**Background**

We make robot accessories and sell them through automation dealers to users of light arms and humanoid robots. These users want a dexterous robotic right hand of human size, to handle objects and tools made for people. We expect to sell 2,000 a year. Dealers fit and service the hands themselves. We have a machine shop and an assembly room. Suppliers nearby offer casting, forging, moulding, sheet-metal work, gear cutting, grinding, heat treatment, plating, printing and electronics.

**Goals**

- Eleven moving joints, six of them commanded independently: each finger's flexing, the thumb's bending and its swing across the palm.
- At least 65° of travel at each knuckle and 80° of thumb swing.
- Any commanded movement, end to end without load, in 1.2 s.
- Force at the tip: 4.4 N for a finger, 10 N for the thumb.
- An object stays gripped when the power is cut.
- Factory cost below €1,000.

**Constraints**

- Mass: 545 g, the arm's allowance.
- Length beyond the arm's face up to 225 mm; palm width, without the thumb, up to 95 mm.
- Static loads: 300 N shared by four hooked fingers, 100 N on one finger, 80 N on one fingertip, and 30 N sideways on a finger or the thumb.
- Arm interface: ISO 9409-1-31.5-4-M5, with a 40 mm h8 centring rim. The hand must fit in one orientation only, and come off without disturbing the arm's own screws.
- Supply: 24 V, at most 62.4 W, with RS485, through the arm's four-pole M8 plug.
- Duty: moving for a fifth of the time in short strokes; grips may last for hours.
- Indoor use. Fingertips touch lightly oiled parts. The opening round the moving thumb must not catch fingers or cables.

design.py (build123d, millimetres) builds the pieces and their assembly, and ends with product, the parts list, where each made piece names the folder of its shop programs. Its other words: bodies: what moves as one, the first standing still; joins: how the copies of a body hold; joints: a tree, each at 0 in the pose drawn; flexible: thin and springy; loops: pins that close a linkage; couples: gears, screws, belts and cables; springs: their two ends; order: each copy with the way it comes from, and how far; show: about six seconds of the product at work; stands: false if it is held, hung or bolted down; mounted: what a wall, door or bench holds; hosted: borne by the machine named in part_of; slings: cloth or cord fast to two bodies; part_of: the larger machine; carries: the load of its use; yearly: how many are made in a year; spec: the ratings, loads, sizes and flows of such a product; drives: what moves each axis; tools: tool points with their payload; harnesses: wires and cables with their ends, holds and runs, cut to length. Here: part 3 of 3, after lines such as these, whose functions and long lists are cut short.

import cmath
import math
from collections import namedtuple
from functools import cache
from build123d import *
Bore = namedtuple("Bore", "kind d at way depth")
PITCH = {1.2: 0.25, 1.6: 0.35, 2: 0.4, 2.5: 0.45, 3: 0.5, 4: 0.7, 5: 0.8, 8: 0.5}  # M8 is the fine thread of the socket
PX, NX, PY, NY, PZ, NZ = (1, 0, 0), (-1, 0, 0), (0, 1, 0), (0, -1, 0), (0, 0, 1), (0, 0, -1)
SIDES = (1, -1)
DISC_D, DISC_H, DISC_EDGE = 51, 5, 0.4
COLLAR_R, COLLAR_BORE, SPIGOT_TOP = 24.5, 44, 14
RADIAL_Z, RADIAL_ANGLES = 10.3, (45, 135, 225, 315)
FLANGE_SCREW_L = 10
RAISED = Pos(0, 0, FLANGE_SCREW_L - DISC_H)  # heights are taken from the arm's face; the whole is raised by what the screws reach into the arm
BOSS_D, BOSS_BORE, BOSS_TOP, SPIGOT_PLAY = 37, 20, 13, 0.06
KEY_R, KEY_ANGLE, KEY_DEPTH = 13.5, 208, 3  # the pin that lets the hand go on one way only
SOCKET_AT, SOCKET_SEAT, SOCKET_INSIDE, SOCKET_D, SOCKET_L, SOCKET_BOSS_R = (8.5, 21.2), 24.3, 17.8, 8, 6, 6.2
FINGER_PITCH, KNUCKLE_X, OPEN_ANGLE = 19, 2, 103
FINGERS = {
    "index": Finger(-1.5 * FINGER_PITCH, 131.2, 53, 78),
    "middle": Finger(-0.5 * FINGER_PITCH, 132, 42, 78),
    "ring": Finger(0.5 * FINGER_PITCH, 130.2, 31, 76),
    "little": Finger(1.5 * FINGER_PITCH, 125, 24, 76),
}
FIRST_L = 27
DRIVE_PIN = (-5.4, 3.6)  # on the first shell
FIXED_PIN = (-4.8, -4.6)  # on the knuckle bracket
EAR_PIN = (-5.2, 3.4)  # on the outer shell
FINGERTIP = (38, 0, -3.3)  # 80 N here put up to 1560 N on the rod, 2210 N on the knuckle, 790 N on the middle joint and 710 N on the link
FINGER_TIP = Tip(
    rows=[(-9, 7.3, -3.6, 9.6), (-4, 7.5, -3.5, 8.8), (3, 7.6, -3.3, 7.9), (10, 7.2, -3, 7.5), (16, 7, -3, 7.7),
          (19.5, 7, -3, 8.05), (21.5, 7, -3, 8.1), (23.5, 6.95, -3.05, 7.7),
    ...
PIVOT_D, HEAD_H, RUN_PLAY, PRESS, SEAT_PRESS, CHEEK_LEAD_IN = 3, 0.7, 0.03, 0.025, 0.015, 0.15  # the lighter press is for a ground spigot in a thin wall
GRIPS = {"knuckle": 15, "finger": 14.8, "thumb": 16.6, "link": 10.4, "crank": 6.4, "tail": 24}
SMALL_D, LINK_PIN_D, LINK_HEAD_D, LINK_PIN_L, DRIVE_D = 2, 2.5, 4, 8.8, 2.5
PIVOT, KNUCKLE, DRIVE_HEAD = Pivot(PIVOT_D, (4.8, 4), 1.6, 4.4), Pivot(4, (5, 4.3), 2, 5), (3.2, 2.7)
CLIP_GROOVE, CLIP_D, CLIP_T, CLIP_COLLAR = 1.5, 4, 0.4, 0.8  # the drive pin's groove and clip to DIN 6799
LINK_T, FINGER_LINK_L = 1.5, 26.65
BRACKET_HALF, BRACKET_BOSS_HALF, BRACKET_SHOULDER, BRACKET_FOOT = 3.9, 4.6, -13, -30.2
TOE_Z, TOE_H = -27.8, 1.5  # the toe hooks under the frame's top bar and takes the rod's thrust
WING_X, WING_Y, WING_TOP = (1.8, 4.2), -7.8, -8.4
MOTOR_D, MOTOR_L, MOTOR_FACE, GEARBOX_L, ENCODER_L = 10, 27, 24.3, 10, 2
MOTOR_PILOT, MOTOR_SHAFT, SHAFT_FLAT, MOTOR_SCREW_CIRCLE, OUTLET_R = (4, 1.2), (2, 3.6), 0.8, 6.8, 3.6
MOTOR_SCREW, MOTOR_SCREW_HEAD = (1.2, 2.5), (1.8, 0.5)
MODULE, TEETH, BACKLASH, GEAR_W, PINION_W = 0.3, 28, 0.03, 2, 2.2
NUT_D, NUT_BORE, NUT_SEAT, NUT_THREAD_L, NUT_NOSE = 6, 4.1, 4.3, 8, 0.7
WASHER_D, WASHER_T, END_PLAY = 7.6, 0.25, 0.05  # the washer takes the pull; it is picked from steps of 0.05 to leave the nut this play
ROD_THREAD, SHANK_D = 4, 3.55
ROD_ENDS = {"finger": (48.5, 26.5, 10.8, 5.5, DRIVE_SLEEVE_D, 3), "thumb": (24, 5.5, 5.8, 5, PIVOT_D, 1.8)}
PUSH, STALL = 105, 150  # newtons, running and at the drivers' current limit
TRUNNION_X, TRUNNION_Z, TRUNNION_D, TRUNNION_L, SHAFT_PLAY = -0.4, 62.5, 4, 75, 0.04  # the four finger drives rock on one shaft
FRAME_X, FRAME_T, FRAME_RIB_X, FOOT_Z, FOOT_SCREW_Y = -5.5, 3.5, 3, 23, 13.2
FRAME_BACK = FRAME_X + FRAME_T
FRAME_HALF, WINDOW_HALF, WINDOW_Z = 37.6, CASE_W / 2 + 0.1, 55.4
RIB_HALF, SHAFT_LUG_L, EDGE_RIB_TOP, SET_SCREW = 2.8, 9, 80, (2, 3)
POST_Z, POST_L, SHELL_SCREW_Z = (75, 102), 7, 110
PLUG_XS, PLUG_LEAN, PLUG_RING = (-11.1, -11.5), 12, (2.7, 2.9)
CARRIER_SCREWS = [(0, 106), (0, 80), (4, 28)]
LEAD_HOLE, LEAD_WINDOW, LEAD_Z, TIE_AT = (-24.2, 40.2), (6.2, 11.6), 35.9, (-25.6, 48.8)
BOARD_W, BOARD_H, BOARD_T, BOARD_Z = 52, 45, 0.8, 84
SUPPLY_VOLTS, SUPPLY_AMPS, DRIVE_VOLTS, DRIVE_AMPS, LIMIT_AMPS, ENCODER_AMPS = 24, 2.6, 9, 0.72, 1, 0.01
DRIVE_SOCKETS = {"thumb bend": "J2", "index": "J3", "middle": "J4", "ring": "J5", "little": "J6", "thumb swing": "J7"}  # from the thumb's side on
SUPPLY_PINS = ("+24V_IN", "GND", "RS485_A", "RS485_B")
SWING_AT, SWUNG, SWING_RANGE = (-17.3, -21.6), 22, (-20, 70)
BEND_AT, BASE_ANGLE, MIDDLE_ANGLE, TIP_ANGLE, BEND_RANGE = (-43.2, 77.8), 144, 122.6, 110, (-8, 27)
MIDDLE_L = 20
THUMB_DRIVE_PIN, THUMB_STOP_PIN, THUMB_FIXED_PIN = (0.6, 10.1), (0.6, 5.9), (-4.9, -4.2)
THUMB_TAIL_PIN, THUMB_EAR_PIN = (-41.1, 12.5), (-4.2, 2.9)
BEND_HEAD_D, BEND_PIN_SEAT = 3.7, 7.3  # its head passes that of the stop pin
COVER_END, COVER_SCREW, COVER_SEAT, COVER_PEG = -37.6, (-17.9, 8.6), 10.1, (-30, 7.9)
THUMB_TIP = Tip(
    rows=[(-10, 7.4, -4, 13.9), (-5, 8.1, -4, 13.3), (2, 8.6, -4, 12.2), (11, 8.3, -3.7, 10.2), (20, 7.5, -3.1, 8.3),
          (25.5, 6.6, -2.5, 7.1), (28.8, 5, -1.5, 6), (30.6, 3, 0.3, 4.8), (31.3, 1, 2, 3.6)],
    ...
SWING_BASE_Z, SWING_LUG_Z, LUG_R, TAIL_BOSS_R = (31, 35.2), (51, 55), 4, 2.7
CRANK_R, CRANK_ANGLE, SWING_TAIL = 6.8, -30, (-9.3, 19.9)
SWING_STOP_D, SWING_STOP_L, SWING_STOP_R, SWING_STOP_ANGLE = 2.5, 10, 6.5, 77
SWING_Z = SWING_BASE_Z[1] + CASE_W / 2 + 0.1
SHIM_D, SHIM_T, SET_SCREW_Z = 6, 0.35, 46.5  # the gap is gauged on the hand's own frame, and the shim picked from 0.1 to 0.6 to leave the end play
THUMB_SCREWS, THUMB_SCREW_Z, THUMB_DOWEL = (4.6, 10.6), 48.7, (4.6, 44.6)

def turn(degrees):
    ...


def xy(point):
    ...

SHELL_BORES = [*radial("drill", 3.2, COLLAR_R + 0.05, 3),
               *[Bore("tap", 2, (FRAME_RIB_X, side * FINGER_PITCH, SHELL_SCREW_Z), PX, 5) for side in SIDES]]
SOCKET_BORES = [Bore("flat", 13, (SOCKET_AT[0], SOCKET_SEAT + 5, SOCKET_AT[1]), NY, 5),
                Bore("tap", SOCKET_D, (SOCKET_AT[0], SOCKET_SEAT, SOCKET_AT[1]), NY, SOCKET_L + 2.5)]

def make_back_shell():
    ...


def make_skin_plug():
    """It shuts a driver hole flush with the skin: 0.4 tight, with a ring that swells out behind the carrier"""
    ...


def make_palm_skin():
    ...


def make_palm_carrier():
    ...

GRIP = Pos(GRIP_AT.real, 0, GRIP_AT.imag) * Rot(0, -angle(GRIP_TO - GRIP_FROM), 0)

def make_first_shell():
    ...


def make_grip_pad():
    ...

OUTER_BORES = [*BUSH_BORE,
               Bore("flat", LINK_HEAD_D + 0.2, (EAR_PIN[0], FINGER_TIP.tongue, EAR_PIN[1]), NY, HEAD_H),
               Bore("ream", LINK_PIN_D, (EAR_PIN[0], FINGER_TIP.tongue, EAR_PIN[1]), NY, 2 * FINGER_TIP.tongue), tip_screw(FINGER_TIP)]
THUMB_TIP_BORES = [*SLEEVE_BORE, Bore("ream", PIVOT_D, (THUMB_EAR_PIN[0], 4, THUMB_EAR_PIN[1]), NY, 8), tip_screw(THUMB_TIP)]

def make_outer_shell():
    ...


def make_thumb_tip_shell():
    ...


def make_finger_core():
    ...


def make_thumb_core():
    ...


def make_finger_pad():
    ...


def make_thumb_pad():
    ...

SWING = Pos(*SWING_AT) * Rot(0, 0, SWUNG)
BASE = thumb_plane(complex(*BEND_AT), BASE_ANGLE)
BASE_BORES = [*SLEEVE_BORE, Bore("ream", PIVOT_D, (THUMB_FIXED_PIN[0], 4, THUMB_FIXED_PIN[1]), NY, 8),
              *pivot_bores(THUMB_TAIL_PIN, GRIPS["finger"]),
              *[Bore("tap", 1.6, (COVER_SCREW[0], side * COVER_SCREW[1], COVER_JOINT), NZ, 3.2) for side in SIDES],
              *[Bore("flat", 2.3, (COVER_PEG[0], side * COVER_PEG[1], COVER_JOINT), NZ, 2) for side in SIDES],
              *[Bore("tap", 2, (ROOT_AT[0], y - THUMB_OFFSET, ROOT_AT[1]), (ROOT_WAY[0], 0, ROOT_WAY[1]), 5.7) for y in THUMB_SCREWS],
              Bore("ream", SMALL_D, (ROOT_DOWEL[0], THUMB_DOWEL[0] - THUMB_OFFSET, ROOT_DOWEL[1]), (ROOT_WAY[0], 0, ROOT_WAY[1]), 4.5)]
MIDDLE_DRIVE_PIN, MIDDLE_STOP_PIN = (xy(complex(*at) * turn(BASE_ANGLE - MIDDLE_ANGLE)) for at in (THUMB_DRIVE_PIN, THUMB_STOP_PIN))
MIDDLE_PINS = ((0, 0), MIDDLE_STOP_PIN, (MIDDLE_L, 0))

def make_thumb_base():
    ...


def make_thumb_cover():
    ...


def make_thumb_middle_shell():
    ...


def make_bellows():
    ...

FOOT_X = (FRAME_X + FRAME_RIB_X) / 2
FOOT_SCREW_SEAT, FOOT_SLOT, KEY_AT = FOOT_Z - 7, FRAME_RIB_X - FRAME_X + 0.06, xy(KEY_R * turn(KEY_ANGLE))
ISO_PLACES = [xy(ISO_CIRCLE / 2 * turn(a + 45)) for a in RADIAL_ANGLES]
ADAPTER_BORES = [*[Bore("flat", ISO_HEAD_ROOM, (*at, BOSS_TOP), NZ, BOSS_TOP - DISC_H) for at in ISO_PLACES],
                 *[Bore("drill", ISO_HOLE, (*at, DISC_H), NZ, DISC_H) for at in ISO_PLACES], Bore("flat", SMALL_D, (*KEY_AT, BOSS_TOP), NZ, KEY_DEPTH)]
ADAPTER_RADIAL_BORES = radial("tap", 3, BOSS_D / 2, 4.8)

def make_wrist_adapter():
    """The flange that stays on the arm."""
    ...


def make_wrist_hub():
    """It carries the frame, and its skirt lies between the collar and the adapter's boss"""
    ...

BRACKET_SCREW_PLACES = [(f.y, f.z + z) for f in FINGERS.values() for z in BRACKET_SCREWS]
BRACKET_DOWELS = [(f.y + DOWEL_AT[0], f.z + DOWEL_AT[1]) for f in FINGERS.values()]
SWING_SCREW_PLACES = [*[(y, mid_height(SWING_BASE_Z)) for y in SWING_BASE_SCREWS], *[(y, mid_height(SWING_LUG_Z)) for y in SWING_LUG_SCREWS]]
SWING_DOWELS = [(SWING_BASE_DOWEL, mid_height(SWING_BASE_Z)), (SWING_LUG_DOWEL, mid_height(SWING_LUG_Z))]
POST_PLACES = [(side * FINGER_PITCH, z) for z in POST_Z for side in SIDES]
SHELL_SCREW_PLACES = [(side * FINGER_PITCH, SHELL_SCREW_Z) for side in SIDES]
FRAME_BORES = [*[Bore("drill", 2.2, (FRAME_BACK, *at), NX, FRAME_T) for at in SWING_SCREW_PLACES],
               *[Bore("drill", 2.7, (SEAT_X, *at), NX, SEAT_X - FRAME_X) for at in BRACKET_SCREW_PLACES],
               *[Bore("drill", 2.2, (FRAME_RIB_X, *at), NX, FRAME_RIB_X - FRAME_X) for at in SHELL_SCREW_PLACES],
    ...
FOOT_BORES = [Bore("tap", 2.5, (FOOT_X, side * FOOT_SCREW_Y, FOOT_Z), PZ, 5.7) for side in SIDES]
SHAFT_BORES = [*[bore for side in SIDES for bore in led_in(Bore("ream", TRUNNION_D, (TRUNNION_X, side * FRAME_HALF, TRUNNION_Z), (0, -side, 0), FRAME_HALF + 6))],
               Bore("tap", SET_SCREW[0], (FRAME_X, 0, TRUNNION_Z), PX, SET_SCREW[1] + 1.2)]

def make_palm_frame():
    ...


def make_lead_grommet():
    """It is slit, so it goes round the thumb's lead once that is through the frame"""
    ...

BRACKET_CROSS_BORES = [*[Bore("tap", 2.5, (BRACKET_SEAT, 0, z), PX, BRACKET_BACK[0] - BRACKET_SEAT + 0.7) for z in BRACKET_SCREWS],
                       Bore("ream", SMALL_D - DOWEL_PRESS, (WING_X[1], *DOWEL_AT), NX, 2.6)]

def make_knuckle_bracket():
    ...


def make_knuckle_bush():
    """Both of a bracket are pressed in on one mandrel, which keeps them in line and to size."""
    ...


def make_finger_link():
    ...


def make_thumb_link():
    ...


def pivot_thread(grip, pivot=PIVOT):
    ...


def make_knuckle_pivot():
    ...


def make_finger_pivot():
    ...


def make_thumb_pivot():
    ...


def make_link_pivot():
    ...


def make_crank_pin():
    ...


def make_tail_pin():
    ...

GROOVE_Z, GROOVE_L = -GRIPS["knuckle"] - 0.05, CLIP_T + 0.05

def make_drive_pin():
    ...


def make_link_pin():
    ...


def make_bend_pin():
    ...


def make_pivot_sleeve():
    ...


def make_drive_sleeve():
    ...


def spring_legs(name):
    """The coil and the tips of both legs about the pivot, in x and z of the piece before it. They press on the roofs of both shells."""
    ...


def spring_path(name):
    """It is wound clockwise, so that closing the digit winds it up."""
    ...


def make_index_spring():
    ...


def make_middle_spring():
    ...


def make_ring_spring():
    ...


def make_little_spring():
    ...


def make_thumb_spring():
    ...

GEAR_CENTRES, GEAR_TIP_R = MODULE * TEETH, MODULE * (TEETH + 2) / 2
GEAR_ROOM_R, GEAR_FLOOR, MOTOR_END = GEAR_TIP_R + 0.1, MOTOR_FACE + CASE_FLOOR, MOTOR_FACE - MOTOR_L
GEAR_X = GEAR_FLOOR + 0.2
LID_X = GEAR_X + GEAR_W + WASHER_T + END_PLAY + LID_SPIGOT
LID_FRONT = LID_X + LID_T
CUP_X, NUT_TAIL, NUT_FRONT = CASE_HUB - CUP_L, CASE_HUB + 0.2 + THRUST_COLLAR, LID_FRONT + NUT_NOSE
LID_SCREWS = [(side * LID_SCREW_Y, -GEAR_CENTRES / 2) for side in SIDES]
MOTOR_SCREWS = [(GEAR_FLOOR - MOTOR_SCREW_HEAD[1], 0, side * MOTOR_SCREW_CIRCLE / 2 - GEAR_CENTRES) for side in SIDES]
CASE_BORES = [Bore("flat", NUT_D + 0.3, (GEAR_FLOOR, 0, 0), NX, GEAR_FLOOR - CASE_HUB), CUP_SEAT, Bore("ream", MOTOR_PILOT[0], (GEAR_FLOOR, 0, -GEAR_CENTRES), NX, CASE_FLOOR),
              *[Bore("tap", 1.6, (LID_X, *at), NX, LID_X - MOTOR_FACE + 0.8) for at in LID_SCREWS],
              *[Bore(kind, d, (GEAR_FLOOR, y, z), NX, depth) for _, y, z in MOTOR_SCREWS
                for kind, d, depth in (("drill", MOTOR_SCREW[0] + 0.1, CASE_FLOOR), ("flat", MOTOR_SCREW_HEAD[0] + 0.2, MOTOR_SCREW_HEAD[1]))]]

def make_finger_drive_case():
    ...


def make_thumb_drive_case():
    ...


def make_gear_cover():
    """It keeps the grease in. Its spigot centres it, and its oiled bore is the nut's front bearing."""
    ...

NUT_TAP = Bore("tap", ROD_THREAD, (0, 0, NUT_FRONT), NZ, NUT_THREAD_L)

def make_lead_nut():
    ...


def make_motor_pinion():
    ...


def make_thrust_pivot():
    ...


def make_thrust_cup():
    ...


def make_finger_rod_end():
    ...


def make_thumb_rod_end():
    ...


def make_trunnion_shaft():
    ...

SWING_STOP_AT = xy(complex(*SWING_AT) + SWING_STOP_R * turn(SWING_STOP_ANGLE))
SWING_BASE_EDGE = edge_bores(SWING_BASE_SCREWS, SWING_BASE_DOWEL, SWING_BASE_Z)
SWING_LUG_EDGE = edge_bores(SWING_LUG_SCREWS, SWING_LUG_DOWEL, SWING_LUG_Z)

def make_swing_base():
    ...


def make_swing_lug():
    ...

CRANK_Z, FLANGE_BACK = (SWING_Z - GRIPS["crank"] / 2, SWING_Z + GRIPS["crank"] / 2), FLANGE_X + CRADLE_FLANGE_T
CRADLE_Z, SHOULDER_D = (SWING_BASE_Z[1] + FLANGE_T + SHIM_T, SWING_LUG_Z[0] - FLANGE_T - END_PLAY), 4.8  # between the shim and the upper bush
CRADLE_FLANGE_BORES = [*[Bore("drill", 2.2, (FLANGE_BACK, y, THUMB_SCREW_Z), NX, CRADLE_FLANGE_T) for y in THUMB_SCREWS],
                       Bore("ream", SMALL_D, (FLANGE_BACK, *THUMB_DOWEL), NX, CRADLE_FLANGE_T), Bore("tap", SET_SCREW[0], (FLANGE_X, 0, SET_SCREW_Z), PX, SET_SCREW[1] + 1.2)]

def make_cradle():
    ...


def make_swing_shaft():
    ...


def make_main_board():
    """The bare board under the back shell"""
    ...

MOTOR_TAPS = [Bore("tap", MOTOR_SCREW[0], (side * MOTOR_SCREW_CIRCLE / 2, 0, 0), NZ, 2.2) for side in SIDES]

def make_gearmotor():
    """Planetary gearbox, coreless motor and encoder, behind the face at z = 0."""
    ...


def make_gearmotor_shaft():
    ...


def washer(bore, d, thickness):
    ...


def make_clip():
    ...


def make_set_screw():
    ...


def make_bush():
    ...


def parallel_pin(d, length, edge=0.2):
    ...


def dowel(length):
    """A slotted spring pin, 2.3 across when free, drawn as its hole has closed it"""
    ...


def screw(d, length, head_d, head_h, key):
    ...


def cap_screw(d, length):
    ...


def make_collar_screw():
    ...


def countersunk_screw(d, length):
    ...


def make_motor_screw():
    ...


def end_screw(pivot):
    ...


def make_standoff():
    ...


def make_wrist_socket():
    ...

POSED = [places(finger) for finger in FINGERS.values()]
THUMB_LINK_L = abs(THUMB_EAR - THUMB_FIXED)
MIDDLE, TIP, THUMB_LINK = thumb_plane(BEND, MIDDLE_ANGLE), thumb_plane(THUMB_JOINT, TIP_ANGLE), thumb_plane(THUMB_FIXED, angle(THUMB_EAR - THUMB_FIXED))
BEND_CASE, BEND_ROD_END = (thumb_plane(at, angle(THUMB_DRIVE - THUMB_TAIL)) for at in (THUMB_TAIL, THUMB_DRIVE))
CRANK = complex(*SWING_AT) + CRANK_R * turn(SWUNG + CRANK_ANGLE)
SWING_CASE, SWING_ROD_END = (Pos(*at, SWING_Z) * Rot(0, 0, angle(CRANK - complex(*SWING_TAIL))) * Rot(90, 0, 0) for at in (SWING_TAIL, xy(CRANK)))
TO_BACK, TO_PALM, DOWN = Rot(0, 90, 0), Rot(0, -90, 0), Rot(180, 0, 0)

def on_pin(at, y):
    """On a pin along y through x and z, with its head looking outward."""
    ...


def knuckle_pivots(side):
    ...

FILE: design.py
def finger_pivots(side):
    return [place * on_pin(at, side * GRIPS["finger"] / 2) for place, at in (*[(p.first, (FIRST_L, 0)) for p in POSED], (BASE, THUMB_TAIL_PIN))]


def thumb_pivots(side):
    return [MIDDLE * on_pin(at, side * GRIPS["thumb"] / 2) for at in MIDDLE_PINS]


def link_pivots(side):
    return [place * on_pin(at, side * GRIPS["link"] / 2) for place, at in ((BASE, THUMB_FIXED_PIN), (TIP, THUMB_EAR_PIN))]


def core_screw(tip):
    return Pos(tip.screw[0], 0, tip.screw[1]) * DOWN


CASES = [*[p.case for p in POSED], BEND_CASE, SWING_CASE]


def in_drives(*points):
    """At these points of each drive's case, with z along the screw."""
    return [case * Pos(point) * TO_BACK for case in CASES for point in points]


SPRING_PLACES = {**{name: p.first * Pos(FIRST_L, 0) * Rot(90, 0, 0) for name, p in zip(FINGERS, POSED)}, "thumb": MIDDLE * Pos(MIDDLE_L, 0) * Rot(90, 0, 0)}
SOCKET = on_pin(SOCKET_AT, SOCKET_SEAT)

if __name__ == "__main__":
    first_shell, outer_shell, grip_pad, finger_pad, finger_core = make_first_shell(), make_outer_shell(), make_grip_pad(), make_finger_pad(), make_finger_core()
    bracket, knuckle_bush, knuckle_pivot, finger_link, thumb_link = make_knuckle_bracket(), make_knuckle_bush(), make_knuckle_pivot(), make_finger_link(), make_thumb_link()
    finger_case, thumb_case, gear_cover, lead_nut, pinion = make_finger_drive_case(), make_thumb_drive_case(), make_gear_cover(), make_lead_nut(), make_motor_pinion()
    gearmotor, gearmotor_shaft, motor_screw, thrust_pivot, thrust_cup = make_gearmotor(), make_gearmotor_shaft(), make_motor_screw(), make_thrust_pivot(), make_thrust_cup()
    finger_rod_end, thumb_rod_end, bush, pivot_sleeve, standoff = make_finger_rod_end(), make_thumb_rod_end(), make_bush(), make_pivot_sleeve(), make_standoff()
    finger_pivot, thumb_pivot, link_pivot, drive_pin, link_pin = make_finger_pivot(), make_thumb_pivot(), make_link_pivot(), make_drive_pin(), make_link_pin()
    pivot_screw, small_screw, frame_screw = end_screw(PIVOT), cap_screw(1.6, 6), cap_screw(2, 8)
    assembly = Compound(children=[
        Location() * make_palm_frame(),  # Palm frame-1

        Location() * make_wrist_adapter(),  # Wrist adapter-1
        Location() * make_wrist_hub(),  # Wrist hub-1
        Location() * make_back_shell(),  # Back shell-1
        Location() * make_palm_carrier(),  # Palm carrier-1
        Location() * make_palm_skin(),  # Palm skin-1
        *[Pos(x, *at) * TO_BACK * make_skin_plug() for x, at in zip(PLUG_XS, SHELL_SCREW_PLACES)],  # Skin plug
        Location() * make_bellows(),  # Bellows-1
        Location() * make_lead_grommet(),  # Lead grommet-1
        *[p.bracket * bracket for p in POSED],  # Knuckle bracket
        *[p.first * first_shell for p in POSED],  # First shell
        *[p.first * GRIP * grip_pad for p in POSED],  # Grip pad
        *[p.outer * outer_shell for p in POSED],  # Outer shell
        *[p.outer * finger_core for p in POSED],  # Finger core
        *[p.outer * finger_pad for p in POSED],  # Finger pad
        *[p.link * Pos(0, LINK_T / 2) * Rot(90, 0, 0) * finger_link for p in POSED],  # Finger link
        *[p.case * finger_case for p in POSED],  # Finger drive case
        *[place * thumb_case for place in (BEND_CASE, SWING_CASE)],  # Thumb drive case
        *[place * gearmotor for place in in_drives((MOTOR_FACE, 0, -GEAR_CENTRES))],  # Gearmotor
        *[place * Rot(0, 0, 180 / TEETH) * gearmotor_shaft for place in in_drives((MOTOR_FACE, 0, -GEAR_CENTRES))],  # Gearmotor shaft
        *[place * Rot(0, 0, 180 / TEETH) * pinion for place in in_drives((GEAR_X, 0, -GEAR_CENTRES))],  # Motor pinion
        *[place * motor_screw for place in in_drives(*MOTOR_SCREWS)],  # Motor screw
        *[place * lead_nut for place in in_drives((0, 0, 0))],  # Lead nut
        *[place * thrust_pivot for place in in_drives((0, 0, 0))],  # Thrust pivot
        *[place * thrust_cup for place in in_drives((CUP_X, 0, 0))],  # Thrust cup
        *[place * washer(NUT_D + 0.05, WASHER_D, WASHER_T) for place in in_drives((GEAR_X + GEAR_W, 0, 0))],  # Thrust washer
        *[case * Pos(LID_X, 0) * Rot(0, 0, -90) * gear_cover for case in CASES],  # Gear cover
        *[p.rod_end * TO_BACK * finger_rod_end for p in POSED],  # Finger rod end
        *[p.rod_end * Rot(90, 0, 0) * make_drive_sleeve() for p in POSED],  # Drive sleeve
        Pos(TRUNNION_X, TRUNNION_L / 2, TRUNNION_Z) * Rot(90, 0, 0) * make_trunnion_shaft(),  # Trunnion shaft-1
        Pos(TRUNNION_X - (TRUNNION_D - SHAFT_PLAY) / 2 - SET_SCREW[1], 0, TRUNNION_Z) * TO_PALM * make_set_screw(),  # Set screw-1
        SWING * Pos((SHAFT_PLAY - PIVOT_D) / 2 - SET_SCREW[1], 0, SET_SCREW_Z) * TO_PALM * make_set_screw(),  # Set screw-2
        *[p.bracket * on_pin((0, 0), side * BRACKET_BOSS_HALF) * knuckle_bush for p in POSED for side in SIDES],  # Knuckle bush
        *[p.outer * on_pin((0, 0), side * FINGER_TIP.tongue) * bush for p in POSED for side in SIDES],  # Bush
        *[place * bush for place in (Pos(*SWING_AT, SWING_BASE_Z[1]), Pos(*SWING_AT, SWING_LUG_Z[0]) * DOWN)],  # Bush
        *[place * finger_pivot for place in finger_pivots(1)],  # Finger pivot
        *[place * knuckle_pivot for place in knuckle_pivots(1)],  # Knuckle pivot
        *[place * end_screw(KNUCKLE) for place in knuckle_pivots(-1)],  # Knuckle screw
        *[p.first * on_pin(DRIVE_PIN, GRIPS["knuckle"] / 2) * drive_pin for p in POSED],  # Drive pin
        *[p.first * on_pin(DRIVE_PIN, GRIPS["knuckle"] / 2 + GROOVE_Z) * make_clip() for p in POSED],  # Drive pin clip
        *[place * link_pin for p in POSED for place in (p.bracket * on_pin(FIXED_PIN, -BRACKET_HALF), p.outer * on_pin(EAR_PIN, FINGER_TIP.tongue - HEAD_H))],  # Link pin
        SPRING_PLACES["index"] * make_index_spring(),  # Index spring-1
        SPRING_PLACES["middle"] * make_middle_spring(),  # Middle spring-1
        SPRING_PLACES["ring"] * make_ring_spring(),  # Ring spring-1
        SPRING_PLACES["little"] * make_little_spring(),  # Little spring-1
        SPRING_PLACES["thumb"] * make_thumb_spring(),  # Thumb spring-1
        Location() * make_swing_base(),  # Swing base-1
        Location() * make_swing_lug(),  # Swing lug-1
        SWING * make_cradle(),  # Cradle-1
        Pos(*SWING_AT, SWING_BASE_Z[0]) * make_swing_shaft(),  # Swing shaft-1
        Pos(*SWING_AT, CRADLE_Z[0] - SHIM_T) * washer(PIVOT_D + 0.05, SHIM_D, SHIM_T),  # Swing shim-1
        Pos(*SWING_STOP_AT, SWING_BASE_Z[0]) * parallel_pin(SWING_STOP_D, SWING_STOP_L),  # Swing stop pin-1
        Pos(*SWING_TAIL, SWING_LUG_Z[1]) * make_tail_pin(),  # Tail pin-1
        Pos(*xy(CRANK), CRANK_Z[0]) * DOWN * make_crank_pin(),  # Crank pin-1
        *[place * TO_BACK * thumb_rod_end for place in (BEND_ROD_END, SWING_ROD_END)],  # Thumb rod end
        BASE * make_thumb_base(),  # Thumb base-1
        BASE * make_thumb_cover(),  # Thumb cover-1
        MIDDLE * make_thumb_middle_shell(),  # Thumb middle shell-1
        TIP * make_thumb_tip_shell(),  # Thumb tip shell-1
        TIP * make_thumb_core(),  # Thumb core-1
        TIP * make_thumb_pad(),  # Thumb pad-1
        *[THUMB_LINK * on_pin((0, 0), side * (GRIPS["link"] / 2 - LINK_T)) * thumb_link for side in SIDES],  # Thumb link
        *[place * Rot(90, 0, 0) * pivot_sleeve for place in (BASE, TIP)],  # Pivot sleeve
        *[place * thumb_pivot for place in thumb_pivots(1)],  # Thumb pivot
        MIDDLE * on_pin(MIDDLE_DRIVE_PIN, BEND_PIN_SEAT) * make_bend_pin(),  # Bend pin-1
        *[place * link_pivot for place in link_pivots(1)],  # Link pivot
        *[place * pivot_screw for place in finger_pivots(-1) + thumb_pivots(-1) + link_pivots(-1)],  # Pivot screw
        Pos(*xy(CRANK), CRANK_Z[1]) * pivot_screw,  # Pivot screw-11
        Pos(*SWING_TAIL, SWING_BASE_Z[0]) * DOWN * pivot_screw,  # Pivot screw-12
        Plane.YZ.offset(FRAME_RIB_X + POST_L).location * Pos(0, BOARD_Z) * make_main_board(),  # Main board-1
        *[Pos(FRAME_RIB_X, *at) * TO_BACK * standoff for at in POST_PLACES],  # Standoff
        *[Pos(FRAME_RIB_X + POST_L + BOARD_T, *at) * TO_BACK * cap_screw(2, 4) for at in POST_PLACES],  # Board screw
        SOCKET * make_wrist_socket(),  # Wrist socket-1
        *[place * small_screw for place in in_drives(*[(LID_FRONT, *at) for at in LID_SCREWS])],  # Small screw
        *[BASE * Pos(COVER_SCREW[0], side * COVER_SCREW[1], COVER_SEAT) * small_screw for side in SIDES],  # Small screw
        *[Pos(FRAME_BACK, *at) * TO_BACK * frame_screw for at in SWING_SCREW_PLACES],  # Frame screw
        *[SWING * Pos(FLANGE_BACK, y, THUMB_SCREW_Z) * TO_BACK * cap_screw(2, 6) for y in THUMB_SCREWS],  # Thumb screw
        *[Pos(FRAME_X, *at) * TO_PALM * countersunk_screw(2.5, 6) for at in BRACKET_SCREW_PLACES],  # Bracket screw
        *[place * countersunk_screw(2, 6) for place in [*[p.outer * core_screw(FINGER_TIP) for p in POSED], TIP * core_screw(THUMB_TIP)]],  # Core screw
        *[Pos(FRAME_BACK, *at) * TO_BACK * screw(2.2, 8, 4.2, 1.8, 1.5) for at in CARRIER_SCREWS],  # Carrier screw
        *[Pos(FRAME_X, *at) * TO_PALM * cap_screw(2, 12) for at in SHELL_SCREW_PLACES],  # Shell screw
        *[Pos(FOOT_X, side * FOOT_SCREW_Y, FOOT_SCREW_SEAT) * DOWN * cap_screw(2.5, 12) for side in SIDES],  # Foot screw
        *[Rot(0, 0, a) * Pos(COLLAR_R, 0, RADIAL_Z) * TO_BACK * make_collar_screw() for a in RADIAL_ANGLES],  # Collar screw
        *[Pos(*at, DISC_H) * cap_screw(5, FLANGE_SCREW_L) for at in ISO_PLACES],  # Flange screw
        *[Pos(KNUCKLE_X + WING_X[1], *at) * TO_PALM * parallel_pin(SMALL_D, 12) for at in BRACKET_DOWELS],  # Bracket dowel
        *[Pos(FRAME_X - 2.5, *at) * TO_BACK * dowel(5) for at in SWING_DOWELS],  # Dowel
        SWING * Pos(FLANGE_BACK, *THUMB_DOWEL) * TO_PALM * dowel(5),  # Dowel-3
        Pos(*KEY_AT, BOSS_TOP - KEY_DEPTH) * dowel(5),  # Dowel-4
    ]).locate(RAISED)


# ---------------------------------------------------------------- bodies, joints and order of assembly

def named(piece, *numbers):
    return [f"{piece}-{n}" for n in numbers]


def spot(place, *point):
    return [round(v, 4) for v in (RAISED * place * Pos(*point or (0, 0, 0))).position]


def way(place, direction):
    return [round(v, 5) for v in ((place * Pos(direction)).position - place.position).normalized()]


def put(copies, direction=None, travel=20):
    step = {"put": [copies] if isinstance(copies, str) else copies}
    return {**step, "from": list(direction), "travel": travel} if direction else step


def group(name, *steps):
    return {"group": name, "steps": list(steps)}


def pinned(pin_copy, screw_number, direction):
    """A pivot pin from one side and its screw from the other."""
    return put(pin_copy, direction, 25), put(f"Pivot screw-{screw_number}", [-v for v in direction], 12)


def threads(*bores):
    return [{"male": False, "d": b.d, "pitch": PITCH[b.d], "from": list(b.at), "to": list(Vector(b.at) + Vector(b.way) * b.depth)} for b in bores if b.kind == "tap"]


def stud(d, z0, z1, pitch=None):
    return [{"male": True, "d": d, "pitch": pitch or PITCH[d], "from": [0, 0, z0], "to": [0, 0, z1]}]


def hinge(name, on, moves, place, axis, **more):
    return {"name": name, "type": "hinge", "on": on, "moves": moves, "at": spot(place), "axis": list(axis), **more}


bodies, joins, joints, loops, couples, springs, drives, tools, order = {"palm": []}, [], [], [], [], [], [], [], [put("Palm frame-1")]


def add_drive(joint, on, moves, n, case_copy, rod, rod_end_place, axis, lever, speed):
    """A drive rocks on one body, and its rod end pushes a pin of the next. It gives the steps that build it."""
    case, (motor, shaft, gear, nut, pivot, cup, ring, lid) = CASES[n - 1], (f"{piece}-{n}" for piece in (
        "Gearmotor", "Gearmotor shaft", "Motor pinion", "Lead nut", "Thrust pivot", "Thrust cup", "Thrust washer", "Gear cover"))
    motor_screws, lid_screws, ahead, behind = named("Motor screw", 2 * n - 1, 2 * n), named("Small screw", 2 * n - 1, 2 * n), way(case, PX), way(case, NX)
    housed, stroke, turns, spins = (f"{joint} {word}" for word in ("case", "stroke", "nut", "motor"))
    bodies.update({housed: [case_copy, motor, cup, lid, *motor_screws, *lid_screws], f"{joint} rod": [rod], turns: [nut, pivot, ring], spins: [shaft, gear]})
    joins.extend([[cup, case_copy, "press"], [pivot, nut, "press"], [gear, shaft, "glue"]])  # the pinion sits on the flat with retaining compound
    joints.extend([hinge(f"{joint} rock", on, housed, case, axis),
                   {"name": stroke, "type": "slide", "on": housed, "moves": f"{joint} rod", "at": spot(rod_end_place), "axis": ahead},
                   hinge(turns, housed, turns, case * Pos(GEAR_X, 0), ahead), hinge(spins, housed, spins, case * Pos(MOTOR_FACE, 0, -GEAR_CENTRES), ahead)])
    loops.append({"between": [f"{joint} rod", moves], "at": spot(rod_end_place), "axis": list(axis)})
    couples.extend([{"follows": turns, "drive": stroke, "ratio": -360 / PITCH[ROD_THREAD], "between": [nut, rod]},
                    {"follows": spins, "drive": turns, "ratio": -1, "between": [gear, nut]}])
    # The lever changes along the range, and the drive is rated where it is shortest
    drives.append({"joint": joint, "by": [motor, shaft], "rated": round(PUSH * lever / 1000, 2), "peak": round(STALL * lever / 1000, 2), "speed": speed})
    order.append(group(turns, put(nut), put(pivot, behind), put(ring, ahead)))
    return (put(case_copy), put(cup, ahead, 30), put([motor, shaft], behind), put(motor_screws, ahead), put(f"@{turns}", ahead, 30), put(gear, ahead),
            put(lid, ahead), put(lid_screws, ahead), put(rod, ahead, 25))


def add_spring(name, before, after):
    _, start, end = spring_legs(name)
    half = spring_path(name).width / 2
    springs.append({"copy": f"{name.title()} spring-1", "from": [before, spot(SPRING_PLACES[name], *xy(start), half)],
                    "to": [after, spot(SPRING_PLACES[name], *xy(end), -half)]})


TIPPED = {"index": (1.1, 0, 2.8), "middle": (0.3, 0, 2.5), "ring": (-0.1, 0, 2.5), "little": (-0.4, 0, 2.5)}  # a first shell uncovers its link pin


def add_finger(n, name):
    finger, p, first, outer = FINGERS[name], POSED[n - 1], f"{name} first", f"{name} outer"
    bracket_copy, shell, tip_copy, core, pad, link_copy, grip, drive = (f"{piece}-{n}" for piece in ("Knuckle bracket", "First shell", "Outer shell", "Finger core", "Finger pad", "Finger link", "Grip pad", "Drive pin"))
    bushes, link_pins = [*named("Knuckle bush", 2 * n - 1, 2 * n), *named("Bush", 2 * n - 1, 2 * n)], named("Link pin", 2 * n - 1, 2 * n)
    spring = f"{name.title()} spring-1"
    bodies.update({first: [shell, grip, drive, spring, *[f"{piece}-{n}" for piece in ("Drive pin clip", "Knuckle pivot", "Knuckle screw", "Finger pivot", "Pivot screw")]],
                   outer: [tip_copy, core, pad, f"Core screw-{n}", link_pins[1], *bushes[2:]], f"{name} link": [link_copy]})
    joins.extend([*[[copy, bracket_copy, "press"] for copy in (*bushes[:2], link_pins[0], f"Bracket dowel-{n}")],
                  *[[copy, tip_copy, "press"] for copy in (*bushes[2:], link_pins[1])],
                  [f"Drive sleeve-{n}", f"Finger rod end-{n}", "press"], [grip, shell, "glue"],
                  [pad, core, "glue"], [pad, tip_copy, "glue"]])  # the pad is keyed on the core, and bonded all over with toughened cyanoacrylate
    joints.extend([hinge(name, "palm", first, p.first, NY, range=[-finger.bent, finger.travel - finger.bent]),
                   hinge(f"{name} curl", first, outer, p.outer, NY), hinge(f"{name} link pin", "palm", f"{name} link", p.link, NY)])
    loops.append({"between": [f"{name} link", outer], "at": spot(p.link, FINGER_LINK_L, 0, 0), "axis": list(NY)})
    add_spring(name, first, outer)
    tools.append({"on": pad, "at": spot(p.outer, *FINGERTIP), "payload_kg": 0.45})  # the 4.4 N that a fingertip presses with
    unit_steps = add_drive(name, "palm", first, n, f"Finger drive case-{n}", f"Finger rod end-{n}", p.rod_end, NY, lever=5, speed=78)
    bodies[f"{name} rod"].append(f"Drive sleeve-{n}")
    order.extend([
        group(f"{name} bracket", put(bracket_copy), put(bushes[0], PY), put(bushes[1], NY)),
        group(f"{name} finger", put(tip_copy), put(bushes[2], NY), put(bushes[3], PY), put(core, way(p.outer, NZ)), put(f"Core screw-{n}", way(p.outer, NZ)),
              put(pad, way(p.outer, PX), 40), put(link_copy, way(p.link, NX)), put(link_pins[1], NY), put(spring, way(p.outer, NZ)),
              put(shell, way(p.link, (-1, 0, -0.08)), 40),  # threaded over the link, and tipped up while the link is pinned to the bracket
              put(f"@{name} bracket", NZ), {**put(link_pins[0], NY), "aside": {shell: list((p.first * Pos(TIPPED[name])).position - p.first.position)}},
              *pinned(f"Finger pivot-{n}", n, NY), put(f"Knuckle pivot-{n}", NY), put(f"Knuckle screw-{n}", PY), put(grip, way(p.first * GRIP, NZ), 5)),
        {**put(f"@{name} finger"), "path": [[TOE_H + 0.2, 0, 0], [0, 0, 25]]}, put(f"Bracket dowel-{n}", PX), put(named("Bracket screw", 2 * n - 1, 2 * n), NX, 8),
        group(f"{name} drive", *unit_steps, put(f"Drive sleeve-{n}", NY)),
        {**put(f"@{name} drive", (1, 0, -1), 25), "turn": {"at": spot(p.rod_end), "axis": list(NY), "angle": 20}},  # eye first, then swung down into its window
        put(drive, NY), put(f"Drive pin clip-{n}", way(p.first, NX), 6)])


for number, finger_name in reversed(list(enumerate(FINGERS, 1))):
    add_finger(number, finger_name)
order.extend([put("Trunnion shaft-1", NY, 80), put("Set screw-1", NX)])

FAR, NEAR = way(SWING, PY), way(SWING, NY)
bodies.update({
    # Only the cuff of the bellows turns with the thumb; its root stays on the palm
    "thumb base": ["Cradle-1", "Thumb base-1", "Thumb cover-1", "Swing shaft-1", "Set screw-2", "Swing shim-1", "Crank pin-1", "Pivot sleeve-1", "Finger pivot-5", "Dowel-3", "Bellows-1",
                   *named("Pivot screw", 5, 11), *named("Small screw", 13, 14), *named("Thumb screw", 1, 2)],
    "thumb middle": ["Thumb middle shell-1", "Thumb spring-1", "Bend pin-1", *named("Thumb pivot", 1, 2, 3), *named("Pivot screw", 6, 7, 8)],
    "thumb tip": ["Thumb tip shell-1", "Thumb core-1", "Thumb pad-1", "Core screw-5", "Pivot sleeve-2"],
    # The links' pins are free to turn in them
    "thumb links": [*named("Thumb link", 1, 2), *named("Link pivot", 1, 2), *named("Pivot screw", 9, 10)]})
joints.extend([
    hinge("thumb swing", "palm", "thumb base", SWING * Pos(0, 0, SWING_Z), PZ, range=[end - SWUNG for end in SWING_RANGE]),
    hinge("thumb bend", "thumb base", "thumb middle", MIDDLE, FAR, range=list(BEND_RANGE)),
    hinge("thumb curl", "thumb middle", "thumb tip", TIP, FAR), hinge("thumb link pin", "thumb base", "thumb links", THUMB_LINK, FAR)])
loops.append({"between": ["thumb links", "thumb tip"], "at": spot(THUMB_LINK, THUMB_LINK_L, 0, 0), "axis": FAR})
joins.extend([["Palm skin-1", "Palm carrier-1", "overmould"], ["Thumb pad-1", "Thumb core-1", "glue"], ["Thumb pad-1", "Thumb tip shell-1", "glue"],
              *[[copy, "Palm carrier-1", "press"] for copy in named("Skin plug", 1, 2)],
              ["Pivot sleeve-1", "Thumb base-1", "press"], ["Pivot sleeve-2", "Thumb tip shell-1", "press"],
              ["Bush-9", "Swing base-1", "press"], ["Swing stop pin-1", "Swing base-1", "press"], ["Bush-10", "Swing lug-1", "press"],
              ["Bend pin-1", "Thumb middle shell-1", "press"], ["Dowel-4", "Wrist adapter-1", "press"],
              # A spring pin grips in both its pieces, and is joined to one
              ["Dowel-1", "Swing base-1", "press"], ["Dowel-2", "Swing lug-1", "press"], ["Dowel-3", "Cradle-1", "press"], ["Lead grommet-1", "Palm frame-1", "press"]])
# The bellows is bonded to the skin and is renewed with it. Its cuff is only stretched over the rib, so the thumb pulls out of it.
joins.extend([["Bellows-1", "Palm skin-1", "glue"], ["Bellows-1", "Thumb base-1", "snap"]])
add_spring("thumb", "thumb middle", "thumb tip")
tools.append({"on": "Thumb pad-1", "at": spot(TIP, 24, 0, -2.7), "payload_kg": 1})
bend_steps = add_drive("thumb bend", "thumb base", "thumb middle", 5, "Thumb drive case-1", "Thumb rod end-1", BEND_ROD_END, FAR, lever=9.1, speed=40)
swing_steps = add_drive("thumb swing", "palm", "thumb base", 6, "Thumb drive case-2", "Thumb rod end-2", SWING_ROD_END, PZ, lever=4.75, speed=90)

order.extend([
    group("swing drive", *swing_steps),
    group("lower bearing", put("Swing base-1"), put("Bush-9", PZ), put("Swing stop pin-1", PZ), put("Dowel-1", PX)),
    group("upper bearing", put("Swing lug-1"), put("Bush-10", NZ), put("Dowel-2", PX)),
    group("swing unit", put("Cradle-1"), put("Dowel-3", way(SWING, NX)), put("@swing drive", way(SWING_CASE, NX)), *pinned("Crank pin-1", 11, NZ),
          put("Swing shim-1", NZ), put("@lower bearing", NZ), put("@upper bearing", PZ), put("Swing shaft-1", PZ, 30), put("Set screw-2", way(SWING, NX)), *pinned("Tail pin-1", 12, PZ)),
    # With these screws and the carrier's out, thumb, swing unit and palm cover come off together at any angle of the swing.
    put("@swing unit", NX), put(named("Frame screw", *range(1, 7)), PX),
    group("palm cover", put("Palm carrier-1"), put("Palm skin-1", NX, 30)),  # the skin is moulded on, not put on
    put("@palm cover", NX, 32), put(named("Carrier screw", 1, 2, 3), PX),
    group("bend drive", *bend_steps),
    group("thumb root", put("Thumb base-1"), put("Pivot sleeve-1", FAR), put("@bend drive", way(BASE, PZ)), *pinned("Finger pivot-5", 5, FAR),
          put("Thumb cover-1", way(BASE, PZ)), put(named("Small screw", 13, 14), way(BASE, PZ)), put("Bellows-1", way(BASE, NX), 35)),
    group("thumb", put("Thumb tip shell-1"), put("Thumb spring-1", way(TIP, NZ)), put("Pivot sleeve-2", FAR), put("Thumb core-1", way(TIP, NZ)),
          put("Core screw-5", way(TIP, NZ)), put("Thumb pad-1", way(TIP, PX), 30), put("Thumb link-1", FAR), put("Thumb link-2", NEAR), *pinned("Link pivot-2", 10, FAR),
          put("Thumb middle shell-1", way(THUMB_LINK, NX), 35), *pinned("Thumb pivot-3", 8, FAR), put("@thumb root", way(THUMB_LINK, (-1, 0, 0.2))),
          *pinned("Link pivot-1", 9, FAR), *pinned("Thumb pivot-1", 6, FAR), put("Bend pin-1", FAR), *pinned("Thumb pivot-2", 7, FAR)),
    put("@thumb", way(SWING, NX), 15), put(named("Thumb screw", 1, 2), way(SWING, PX), 35), put("Lead grommet-1", PX),  # then the bellows is bonded
    put(named("Standoff", 1, 2, 3, 4), PX), put("Main board-1", PX), put(named("Board screw", 1, 2, 3, 4), PX),
    group("back", put("Back shell-1"), put("Wrist socket-1", PY)),
    put("@back", PX, 45), put(named("Shell screw", 1, 2), NX), put(named("Skin plug", 1, 2), NX),
    put("Wrist hub-1", NZ, 25), put(named("Foot screw", 1, 2), NZ, 30),
    group("flange", put("Wrist adapter-1"), put("Dowel-4", PZ), put(named("Flange screw", 1, 2, 3, 4), PZ)), put("@flange", NZ),
    *[put(f"Collar screw-{n}", (*xy(turn(a)), 0), 10) for n, a in enumerate(RADIAL_ANGLES, 1)]])


# ---------------------------------------------------------------- wiring

LEAD_LENGTHS = {"index": 35, "middle": 28, "ring": 28, "little": 38, "thumb bend": 55, "thumb bend, tied": 52, "thumb swing": 82, "supply": 85}
DRIVE_CORES = [*[(f"AWG28 PTFE {colour}", DRIVE_AMPS) for colour in ("red", "white")], *[(f"AWG30 PTFE {colour}", ENCODER_AMPS) for colour in ("black", "blue", "yellow", "green")]]
SUPPLY_CORES = [(1, "brown", SUPPLY_AMPS), (3, "blue", SUPPLY_AMPS), (2, "white", 0.06), (4, "black", 0.06)]  # with their pins in the wrist socket


def via(*points):
    return [spot(Pos(point)) for point in points]


def drive_nets(socket):
    return f"M1_{socket}", f"M2_{socket}", "GND", "+3V3_ENC", f"A_{socket}", f"B_{socket}"


def drive_lead(n, name, run, after, **holds):
    """A gearmotor's own six fine-stranded wires, cut to length and crimped."""
    case = CASES[n - 1]
    return {"name": f"{name.capitalize()} lead", "after": after, "holds": holds, "runs": [["drive", *run, "plug"]],
            "ends": {"drive": {"on": f"Gearmotor-{n}", "by": "lead", "at": spot(case, MOTOR_END, 0, OUTLET_R - GEAR_CENTRES), "out": way(case, NX)},
                     "plug": {"board": "Main board-1", "ref": DRIVE_SOCKETS[name], "after": "Board screw-1", "keyed": "cut to reach its own socket, and numbered like it"}},
            "wires": [[net, f"drive.{n}", f"plug.{n}", *core] for n, (net, core) in enumerate(zip(drive_nets(DRIVE_SOCKETS[name]), DRIVE_CORES), 1)]}


def finger_lead(n, name):
    """It passes under the drive's tail and hangs in a loop to the board."""
    y = FINGERS[name].y
    side = math.copysign(1, y)
    loop = [(5, y + side * 2, 57), (11, side * 33.5, 61)] if abs(y) > FINGER_PITCH else [(7, y + side * 2, 54)]
    return drive_lead(n, name, [LEAD_LENGTHS[name], *via((-1.5, y, WINDOW_Z + 1.6), *loop)], "Set screw-1")


harnesses = [
    *[finger_lead(n, name) for n, name in enumerate(FINGERS, 1)],
    drive_lead(5, "thumb bend",
               [LEAD_LENGTHS["thumb bend"], *via((-26.5, -21, 40), (-24, -26, 36), (-17, -28.2, 34.8), (-10, -25.3, 35)),  # under the crank
                *via((FRAME_X - 1, LEAD_HOLE[0], LEAD_Z), (FRAME_BACK + 1, LEAD_HOLE[0], LEAD_Z), (2.5, LEAD_HOLE[0], 41.5)), "tie",
                LEAD_LENGTHS["thumb bend, tied"], *via((1, -33, 53), (6.5, -36, 60), (9, -35, 76))], "Thumb screw-1",
               tie={"tie": "Palm frame-1", "at": spot(Pos(FRAME_BACK + 1.2, *TIE_AT)), "along": list(PZ)}),
    drive_lead(6, "thumb swing", [LEAD_LENGTHS["thumb swing"], *via((0, 27.5, 42), (6, 33, 50), (6.5, 36, 60), (9, 35, 76))], "Frame screw-1"),
    # The socket's own leads are long enough to be plugged in before the back shell shuts.
    {"name": "Supply", "after": "@back",
     "ends": {"plug": {"board": "Main board-1", "ref": "J1", "fitted_in_place": True},
              "socket": {"on": "Wrist socket-1", "by": "lead", "at": spot(SOCKET, 0, 0, -SOCKET_L), "out": list(NY)}},
     "runs": [{"via": ["socket", LEAD_LENGTHS["supply"], *via((8.5, 5, 22), (9, -12, 28), (10, -14, 38), (11, 0, 48)), "plug"], "cover": "twisted"}],
     "wires": [[net, f"plug.{n}", f"socket.{contact}", f"AWG24 PTFE {colour}", amps] for n, (net, (contact, colour, amps)) in enumerate(zip(SUPPLY_PINS, SUPPLY_CORES), 1)]}]


def made(material, finish, *names, **more):
    return {name: {"folder": name.lower().replace(" ", "_"), "material": material, "finish": finish, **more} for name in names}


def hand_pose(index, middle, ring_finger, little, swing, bend):
    """Joint values for knuckles bent from open, the thumb swung out from straight ahead and bent from open."""
    knuckles = {name: bent - finger.bent for (name, finger), bent in zip(FINGERS.items(), (index, middle, ring_finger, little))}
    return {**knuckles, "thumb swing": swing - SWUNG, "thumb bend": bend + BEND_RANGE[0]}


CAST, MILLED, STAINLESS, BRONZE = "magnesium AZ91D", "aluminium 7075-T6", "stainless steel 303", "phosphor bronze"
TURNED, SHEET, HARDENED, SPRING_STEEL = "aluminium 6061-T6", "stainless steel 304", "stainless steel 420", "stainless spring steel 301"
MUSIC_WIRE = "spring steel"  # EN 10270-1 DH
GEARMOTOR = (f"coreless DC motor {MOTOR_D} x {MOTOR_L}, {DRIVE_VOLTS} V, with 36:1 metal planetary gearbox and two-channel Hall encoder, "
             f"830 rpm free, 56 mNm at {DRIVE_AMPS} A, stall current 2 A")

product = {
    "name": "Five-finger dexterous robotic right hand",
    "yearly": 2000,
    "pieces": {
        **made(MILLED, "black anodised aluminium", "Palm frame", threads=threads(*FRAME_BORES, *FOOT_BORES, *SHAFT_BORES)),

        **made(TURNED, "aluminium", "Wrist adapter", threads=threads(*ADAPTER_BORES, *ADAPTER_RADIAL_BORES)),
        **made(TURNED, "aluminium", "Wrist hub"),
        **made(CAST, "satin nickel", "Back shell", threads=threads(*SHELL_BORES, *SOCKET_BORES)),
        **made(CAST, "satin nickel", "First shell", "Thumb cover", "Thumb middle shell"),
        **made(CAST, "satin nickel", "Outer shell", threads=threads(*OUTER_BORES)),
        **made(CAST, "satin nickel", "Thumb tip shell", threads=threads(*THUMB_TIP_BORES)),
        **made(CAST, "satin nickel", "Thumb base", threads=threads(*BASE_BORES)),
        **made("PA6-GF30", "black plastic", "Palm carrier", "Finger core", "Thumb core"),
        **made("silicone", "black rubber", "Palm skin", "Skin plug", "Bellows"),
        **made("rubber NBR", "black rubber", "Finger pad", "Thumb pad", "Grip pad", "Lead grommet"),
        # The sintered pieces are of 410 powder, which hardens to 23 HRC as it cools.
        **made("sintered stainless steel", "stainless steel", "Knuckle bracket", threads=threads(*BRACKET_CROSS_BORES)),
        **made("sintered stainless steel", "stainless steel", "Gear cover"),
        **made(MILLED, "aluminium", "Finger drive case", "Thumb drive case", threads=threads(*CASE_BORES)),
        **made(BRONZE, "bronze", "Lead nut", threads=threads(NUT_TAP)),
        **made(STAINLESS, "stainless steel", "Motor pinion"),
        **made(SHEET, "stainless steel", "Finger link", "Thumb link"),
        **made(HARDENED, "stainless steel", "Finger rod end", threads=stud(ROD_THREAD, -ROD_ENDS["finger"][1], -ROD_ENDS["finger"][0])),
        **made(HARDENED, "stainless steel", "Thumb rod end", threads=stud(ROD_THREAD, -ROD_ENDS["thumb"][1], -ROD_ENDS["thumb"][0])),
        **made(HARDENED, "stainless steel", "Knuckle pivot", threads=threads(pivot_thread(GRIPS["knuckle"], KNUCKLE))),
        **made(HARDENED, "stainless steel", "Finger pivot", threads=threads(pivot_thread(GRIPS["finger"]))),
        **made(HARDENED, "stainless steel", "Thumb pivot", threads=threads(pivot_thread(GRIPS["thumb"]))),
        **made(STAINLESS, "stainless steel", "Link pivot", threads=threads(pivot_thread(GRIPS["link"]))),
        **made(HARDENED, "stainless steel", "Crank pin", threads=threads(pivot_thread(GRIPS["crank"]))),
        **made(HARDENED, "stainless steel", "Tail pin", threads=threads(pivot_thread(GRIPS["tail"]))),
        **made(HARDENED, "stainless steel", "Drive pin", "Link pin", "Bend pin", "Drive sleeve", "Thrust pivot", "Trunnion shaft", "Swing shaft"),
        **made(BRONZE, "bronze", "Pivot sleeve", "Knuckle bush", "Thrust cup"),
        # The four fingers' springs are one part, listed four times as they are bent unlike
        **made(MUSIC_WIRE, "zinc steel", *[f"{name.title()} spring" for name in FINGERS], flexible=True),
        **made(SPRING_STEEL, "stainless steel", "Thumb spring", flexible=True),
        **made(MILLED, "black anodised aluminium", "Swing base", threads=threads(*SWING_BASE_EDGE)),
        **made(MILLED, "black anodised aluminium", "Swing lug", threads=threads(*SWING_LUG_EDGE)),
        **made(MILLED, "aluminium", "Cradle", threads=threads(*CRADLE_FLANGE_BORES)),
        **made("FR4", "green", "Main board"),
        "Gearmotor": {"bought": GEARMOTOR, "finish": "nickel", "material": "steel", "grams": 10.5, "threads": threads(*MOTOR_TAPS)},
        "Gearmotor shaft": {"bought": GEARMOTOR, "finish": "stainless steel", "material": "stainless steel", "grams": 0.15},
        "Motor screw": {"bought": "precision pan-head screw M{}x{}, A2, with locking patch".format(*MOTOR_SCREW), "finish": "stainless steel",
                        "material": "stainless steel", "grams": 0.03, "threads": stud(MOTOR_SCREW[0], 0, -MOTOR_SCREW[1])},
        "Thrust washer": {"bought": f"PTFE-faced steel thrust washer {NUT_D} x {WASHER_D} x {WASHER_T}", "finish": "blackened steel", "material": "steel", "grams": 0.03},
        "Bush": {"bought": "flanged sintered bronze bush 3 x 4.5 x 3.5", "finish": "bronze", "material": "bronze", "grams": 0.25},
        "Swing shim": {"bought": f"shim washer DIN 988 {PIVOT_D} x {SHIM_D} x {SHIM_T}", "finish": "stainless steel", "material": "stainless steel", "grams": 0.06},
        "Knuckle screw": {"bought": "thin-head six-lobe screw M2x3, A2, with locking patch", "finish": "stainless steel",
                          "material": "stainless steel", "grams": 0.17, "threads": stud(KNUCKLE.thread, 0, -3)},
        "Pivot screw": {"bought": "thin-head six-lobe screw M1.6x3, A2, with locking patch", "finish": "stainless steel",
                        "material": "stainless steel", "grams": 0.12, "threads": stud(PIVOT.thread, 0, -3)},
        "Standoff": {"bought": f"hexagon spacer M2x{POST_L}, male and female", "finish": "brass", "material": "brass", "grams": 0.6,
                     "threads": stud(2, 0, -3) + threads(Bore("tap", 2, (0, 0, POST_L), NZ, 4.5))},
        "Wrist socket": {"bought": "M8 4-pole screw-in panel connector 30 V 4 A, with leads", "finish": "nickel", "material": "brass",
                         "grams": 5, "threads": stud(SOCKET_D, 0, -SOCKET_L)},
        "Drive pin clip": {"bought": f"DIN6799 {CLIP_GROOVE}", "flexible": True},
        # Screws in metal are set with low-strength threadlocker.
        "Set screw": {"bought": "ISO4026 M{}x{}".format(*SET_SCREW)},
        "Small screw": {"bought": "ISO4762 M1.6x6"},
        "Board screw": {"bought": "ISO4762 M2x4"},
        "Frame screw": {"bought": "ISO4762 M2x8"},
        "Thumb screw": {"bought": "ISO4762 M2x6"},
        "Flange screw": {"bought": f"ISO4762 M5x{FLANGE_SCREW_L}", "hosted": True},
        "Shell screw": {"bought": "ISO4762 M2x12"},
        "Foot screw": {"bought": "ISO4762 M2.5x12"},
        "Collar screw": {"bought": "ISO4762 M3x10", "finish": "zinc steel"},
        "Bracket screw": {"bought": "ISO10642 M2.5x6"},
        "Core screw": {"bought": "ISO10642 M2x6"},
        "Carrier screw": {"bought": "TAPPING 2.2x8"},
        "Bracket dowel": {"bought": "hardened parallel pin ISO 8734 2 m6 x 12, stainless", "finish": "stainless steel", "material": HARDENED, "grams": 0.3},
        "Swing stop pin": {"bought": f"hardened parallel pin ISO 8734 {SWING_STOP_D} m6 x {SWING_STOP_L}, stainless", "finish": "stainless steel", "material": HARDENED, "grams": 0.38},
        "Dowel": {"bought": "slotted spring pin ISO 8752 2x5", "finish": "stainless steel", "material": "spring steel", "grams": 0.08},
    },
    "bodies": bodies,
    "joins": joins,
    "joints": joints,
    "loops": loops,
    "couples": couples,
    "springs": springs,
    "slings": [["Bellows-1", "palm", "thumb base"]],
    "drives": drives,
    "tools": tools,
    # Rails: 24 V from the host through the wrist socket (4 A) and its leads to J1 (3 A), a slow 3.5 A fuse and a 5 A diode; 9 V, 5 A from each of U1 (for U6)
    # and U2 (for U7 and U8); 3.3 V, 0.1 A from U5 for the logic, and from U9 for the encoders. The processor watches the 9 V rails and can switch them off.
    # U6 to U8 each drive two motors through J2 to J7 (1 A), whose leads also feed the encoders and bring their two channels back to the processor.
    # A motor runs on 0.72 A, and its driver's sense resistor chops it at 1 A: all six draw 1.9 A at 24 V running, and 2.6 A at their limits.
    # The processor reads each sense resistor too, and sets the grip below that limit.
    # The lead screws lock themselves, so there are no brakes. The counts are saved as the supply falls, and zeroed at the open stops.
    # The host's emergency stop cuts the 24 V, and the hand keeps its grip.
    "harnesses": harnesses,
    "order": order,
    "show": [
        {"move": hand_pose(0, 0, 0, 0, 65, 0), "seconds": 0.8},  # open, with the thumb aside
        {"move": hand_pose(*[finger.travel for finger in FINGERS.values()], 43, 0), "seconds": 1},  # hook grip
        {"move": hand_pose(60, 68, 72, 74, 40, 32), "seconds": 0.9},  # side grip against the index finger
        {"move": hand_pose(30, 20, 15, 10, 43, 5), "seconds": 0.9},  # let go
        {"move": hand_pose(15, 52, 20, 10, -8, 20), "seconds": 0.8},  # pinch with the middle finger
        {"move": hand_pose(30, 30, 15, 10, 18, 8), "seconds": 0.5},
        {"move": hand_pose(51, 25, 15, 10, 18, 21), "seconds": 0.7},  # pinch with the index finger
        {"move": {drive["joint"]: 0 for drive in drives}, "seconds": 0.7},
    ],
    "stands": False,
    "mounted": ["Wrist adapter-1"],
    "part_of": "robot arm",
    "spec": {
        "grams": 545, "volts": SUPPLY_VOLTS, "watts": SUPPLY_VOLTS * SUPPLY_AMPS, "mates": [["Wrist adapter-1", "PCD 31.5"]],
        # Knocks: 10 kg on one finger, 8 kg on one tip and, below, 30 kg on four hooked fingers.
        # The lead screws take them at rest, and no thrust reaches the gearmotors.
        "loads": [{"on": "First shell-2", "newtons": 100, "way": way(POSED[1].first, PZ), "at": spot(POSED[1].first * GRIP)},
                  {"on": "Outer shell-1", "newtons": 80, "way": way(POSED[0].outer, PZ), "at": spot(POSED[0].outer, *FINGERTIP)},
                  {"on": "Outer shell-3", "newtons": 30, "way": list(PY), "at": spot(POSED[2].outer, 30, 0, 4)},
                  {"on": "Thumb tip shell-1", "newtons": 30, "way": way(TIP, PZ), "at": spot(TIP, 18, 0, 3)},
                  {"on": "Thumb tip shell-1", "newtons": 30, "way": FAR, "at": spot(TIP, 18, 0, 5)}],
    },
    "carries": [{"on": named("First shell", 1, 2, 3, 4), "newtons": 300, "way": list(PZ)}],
}
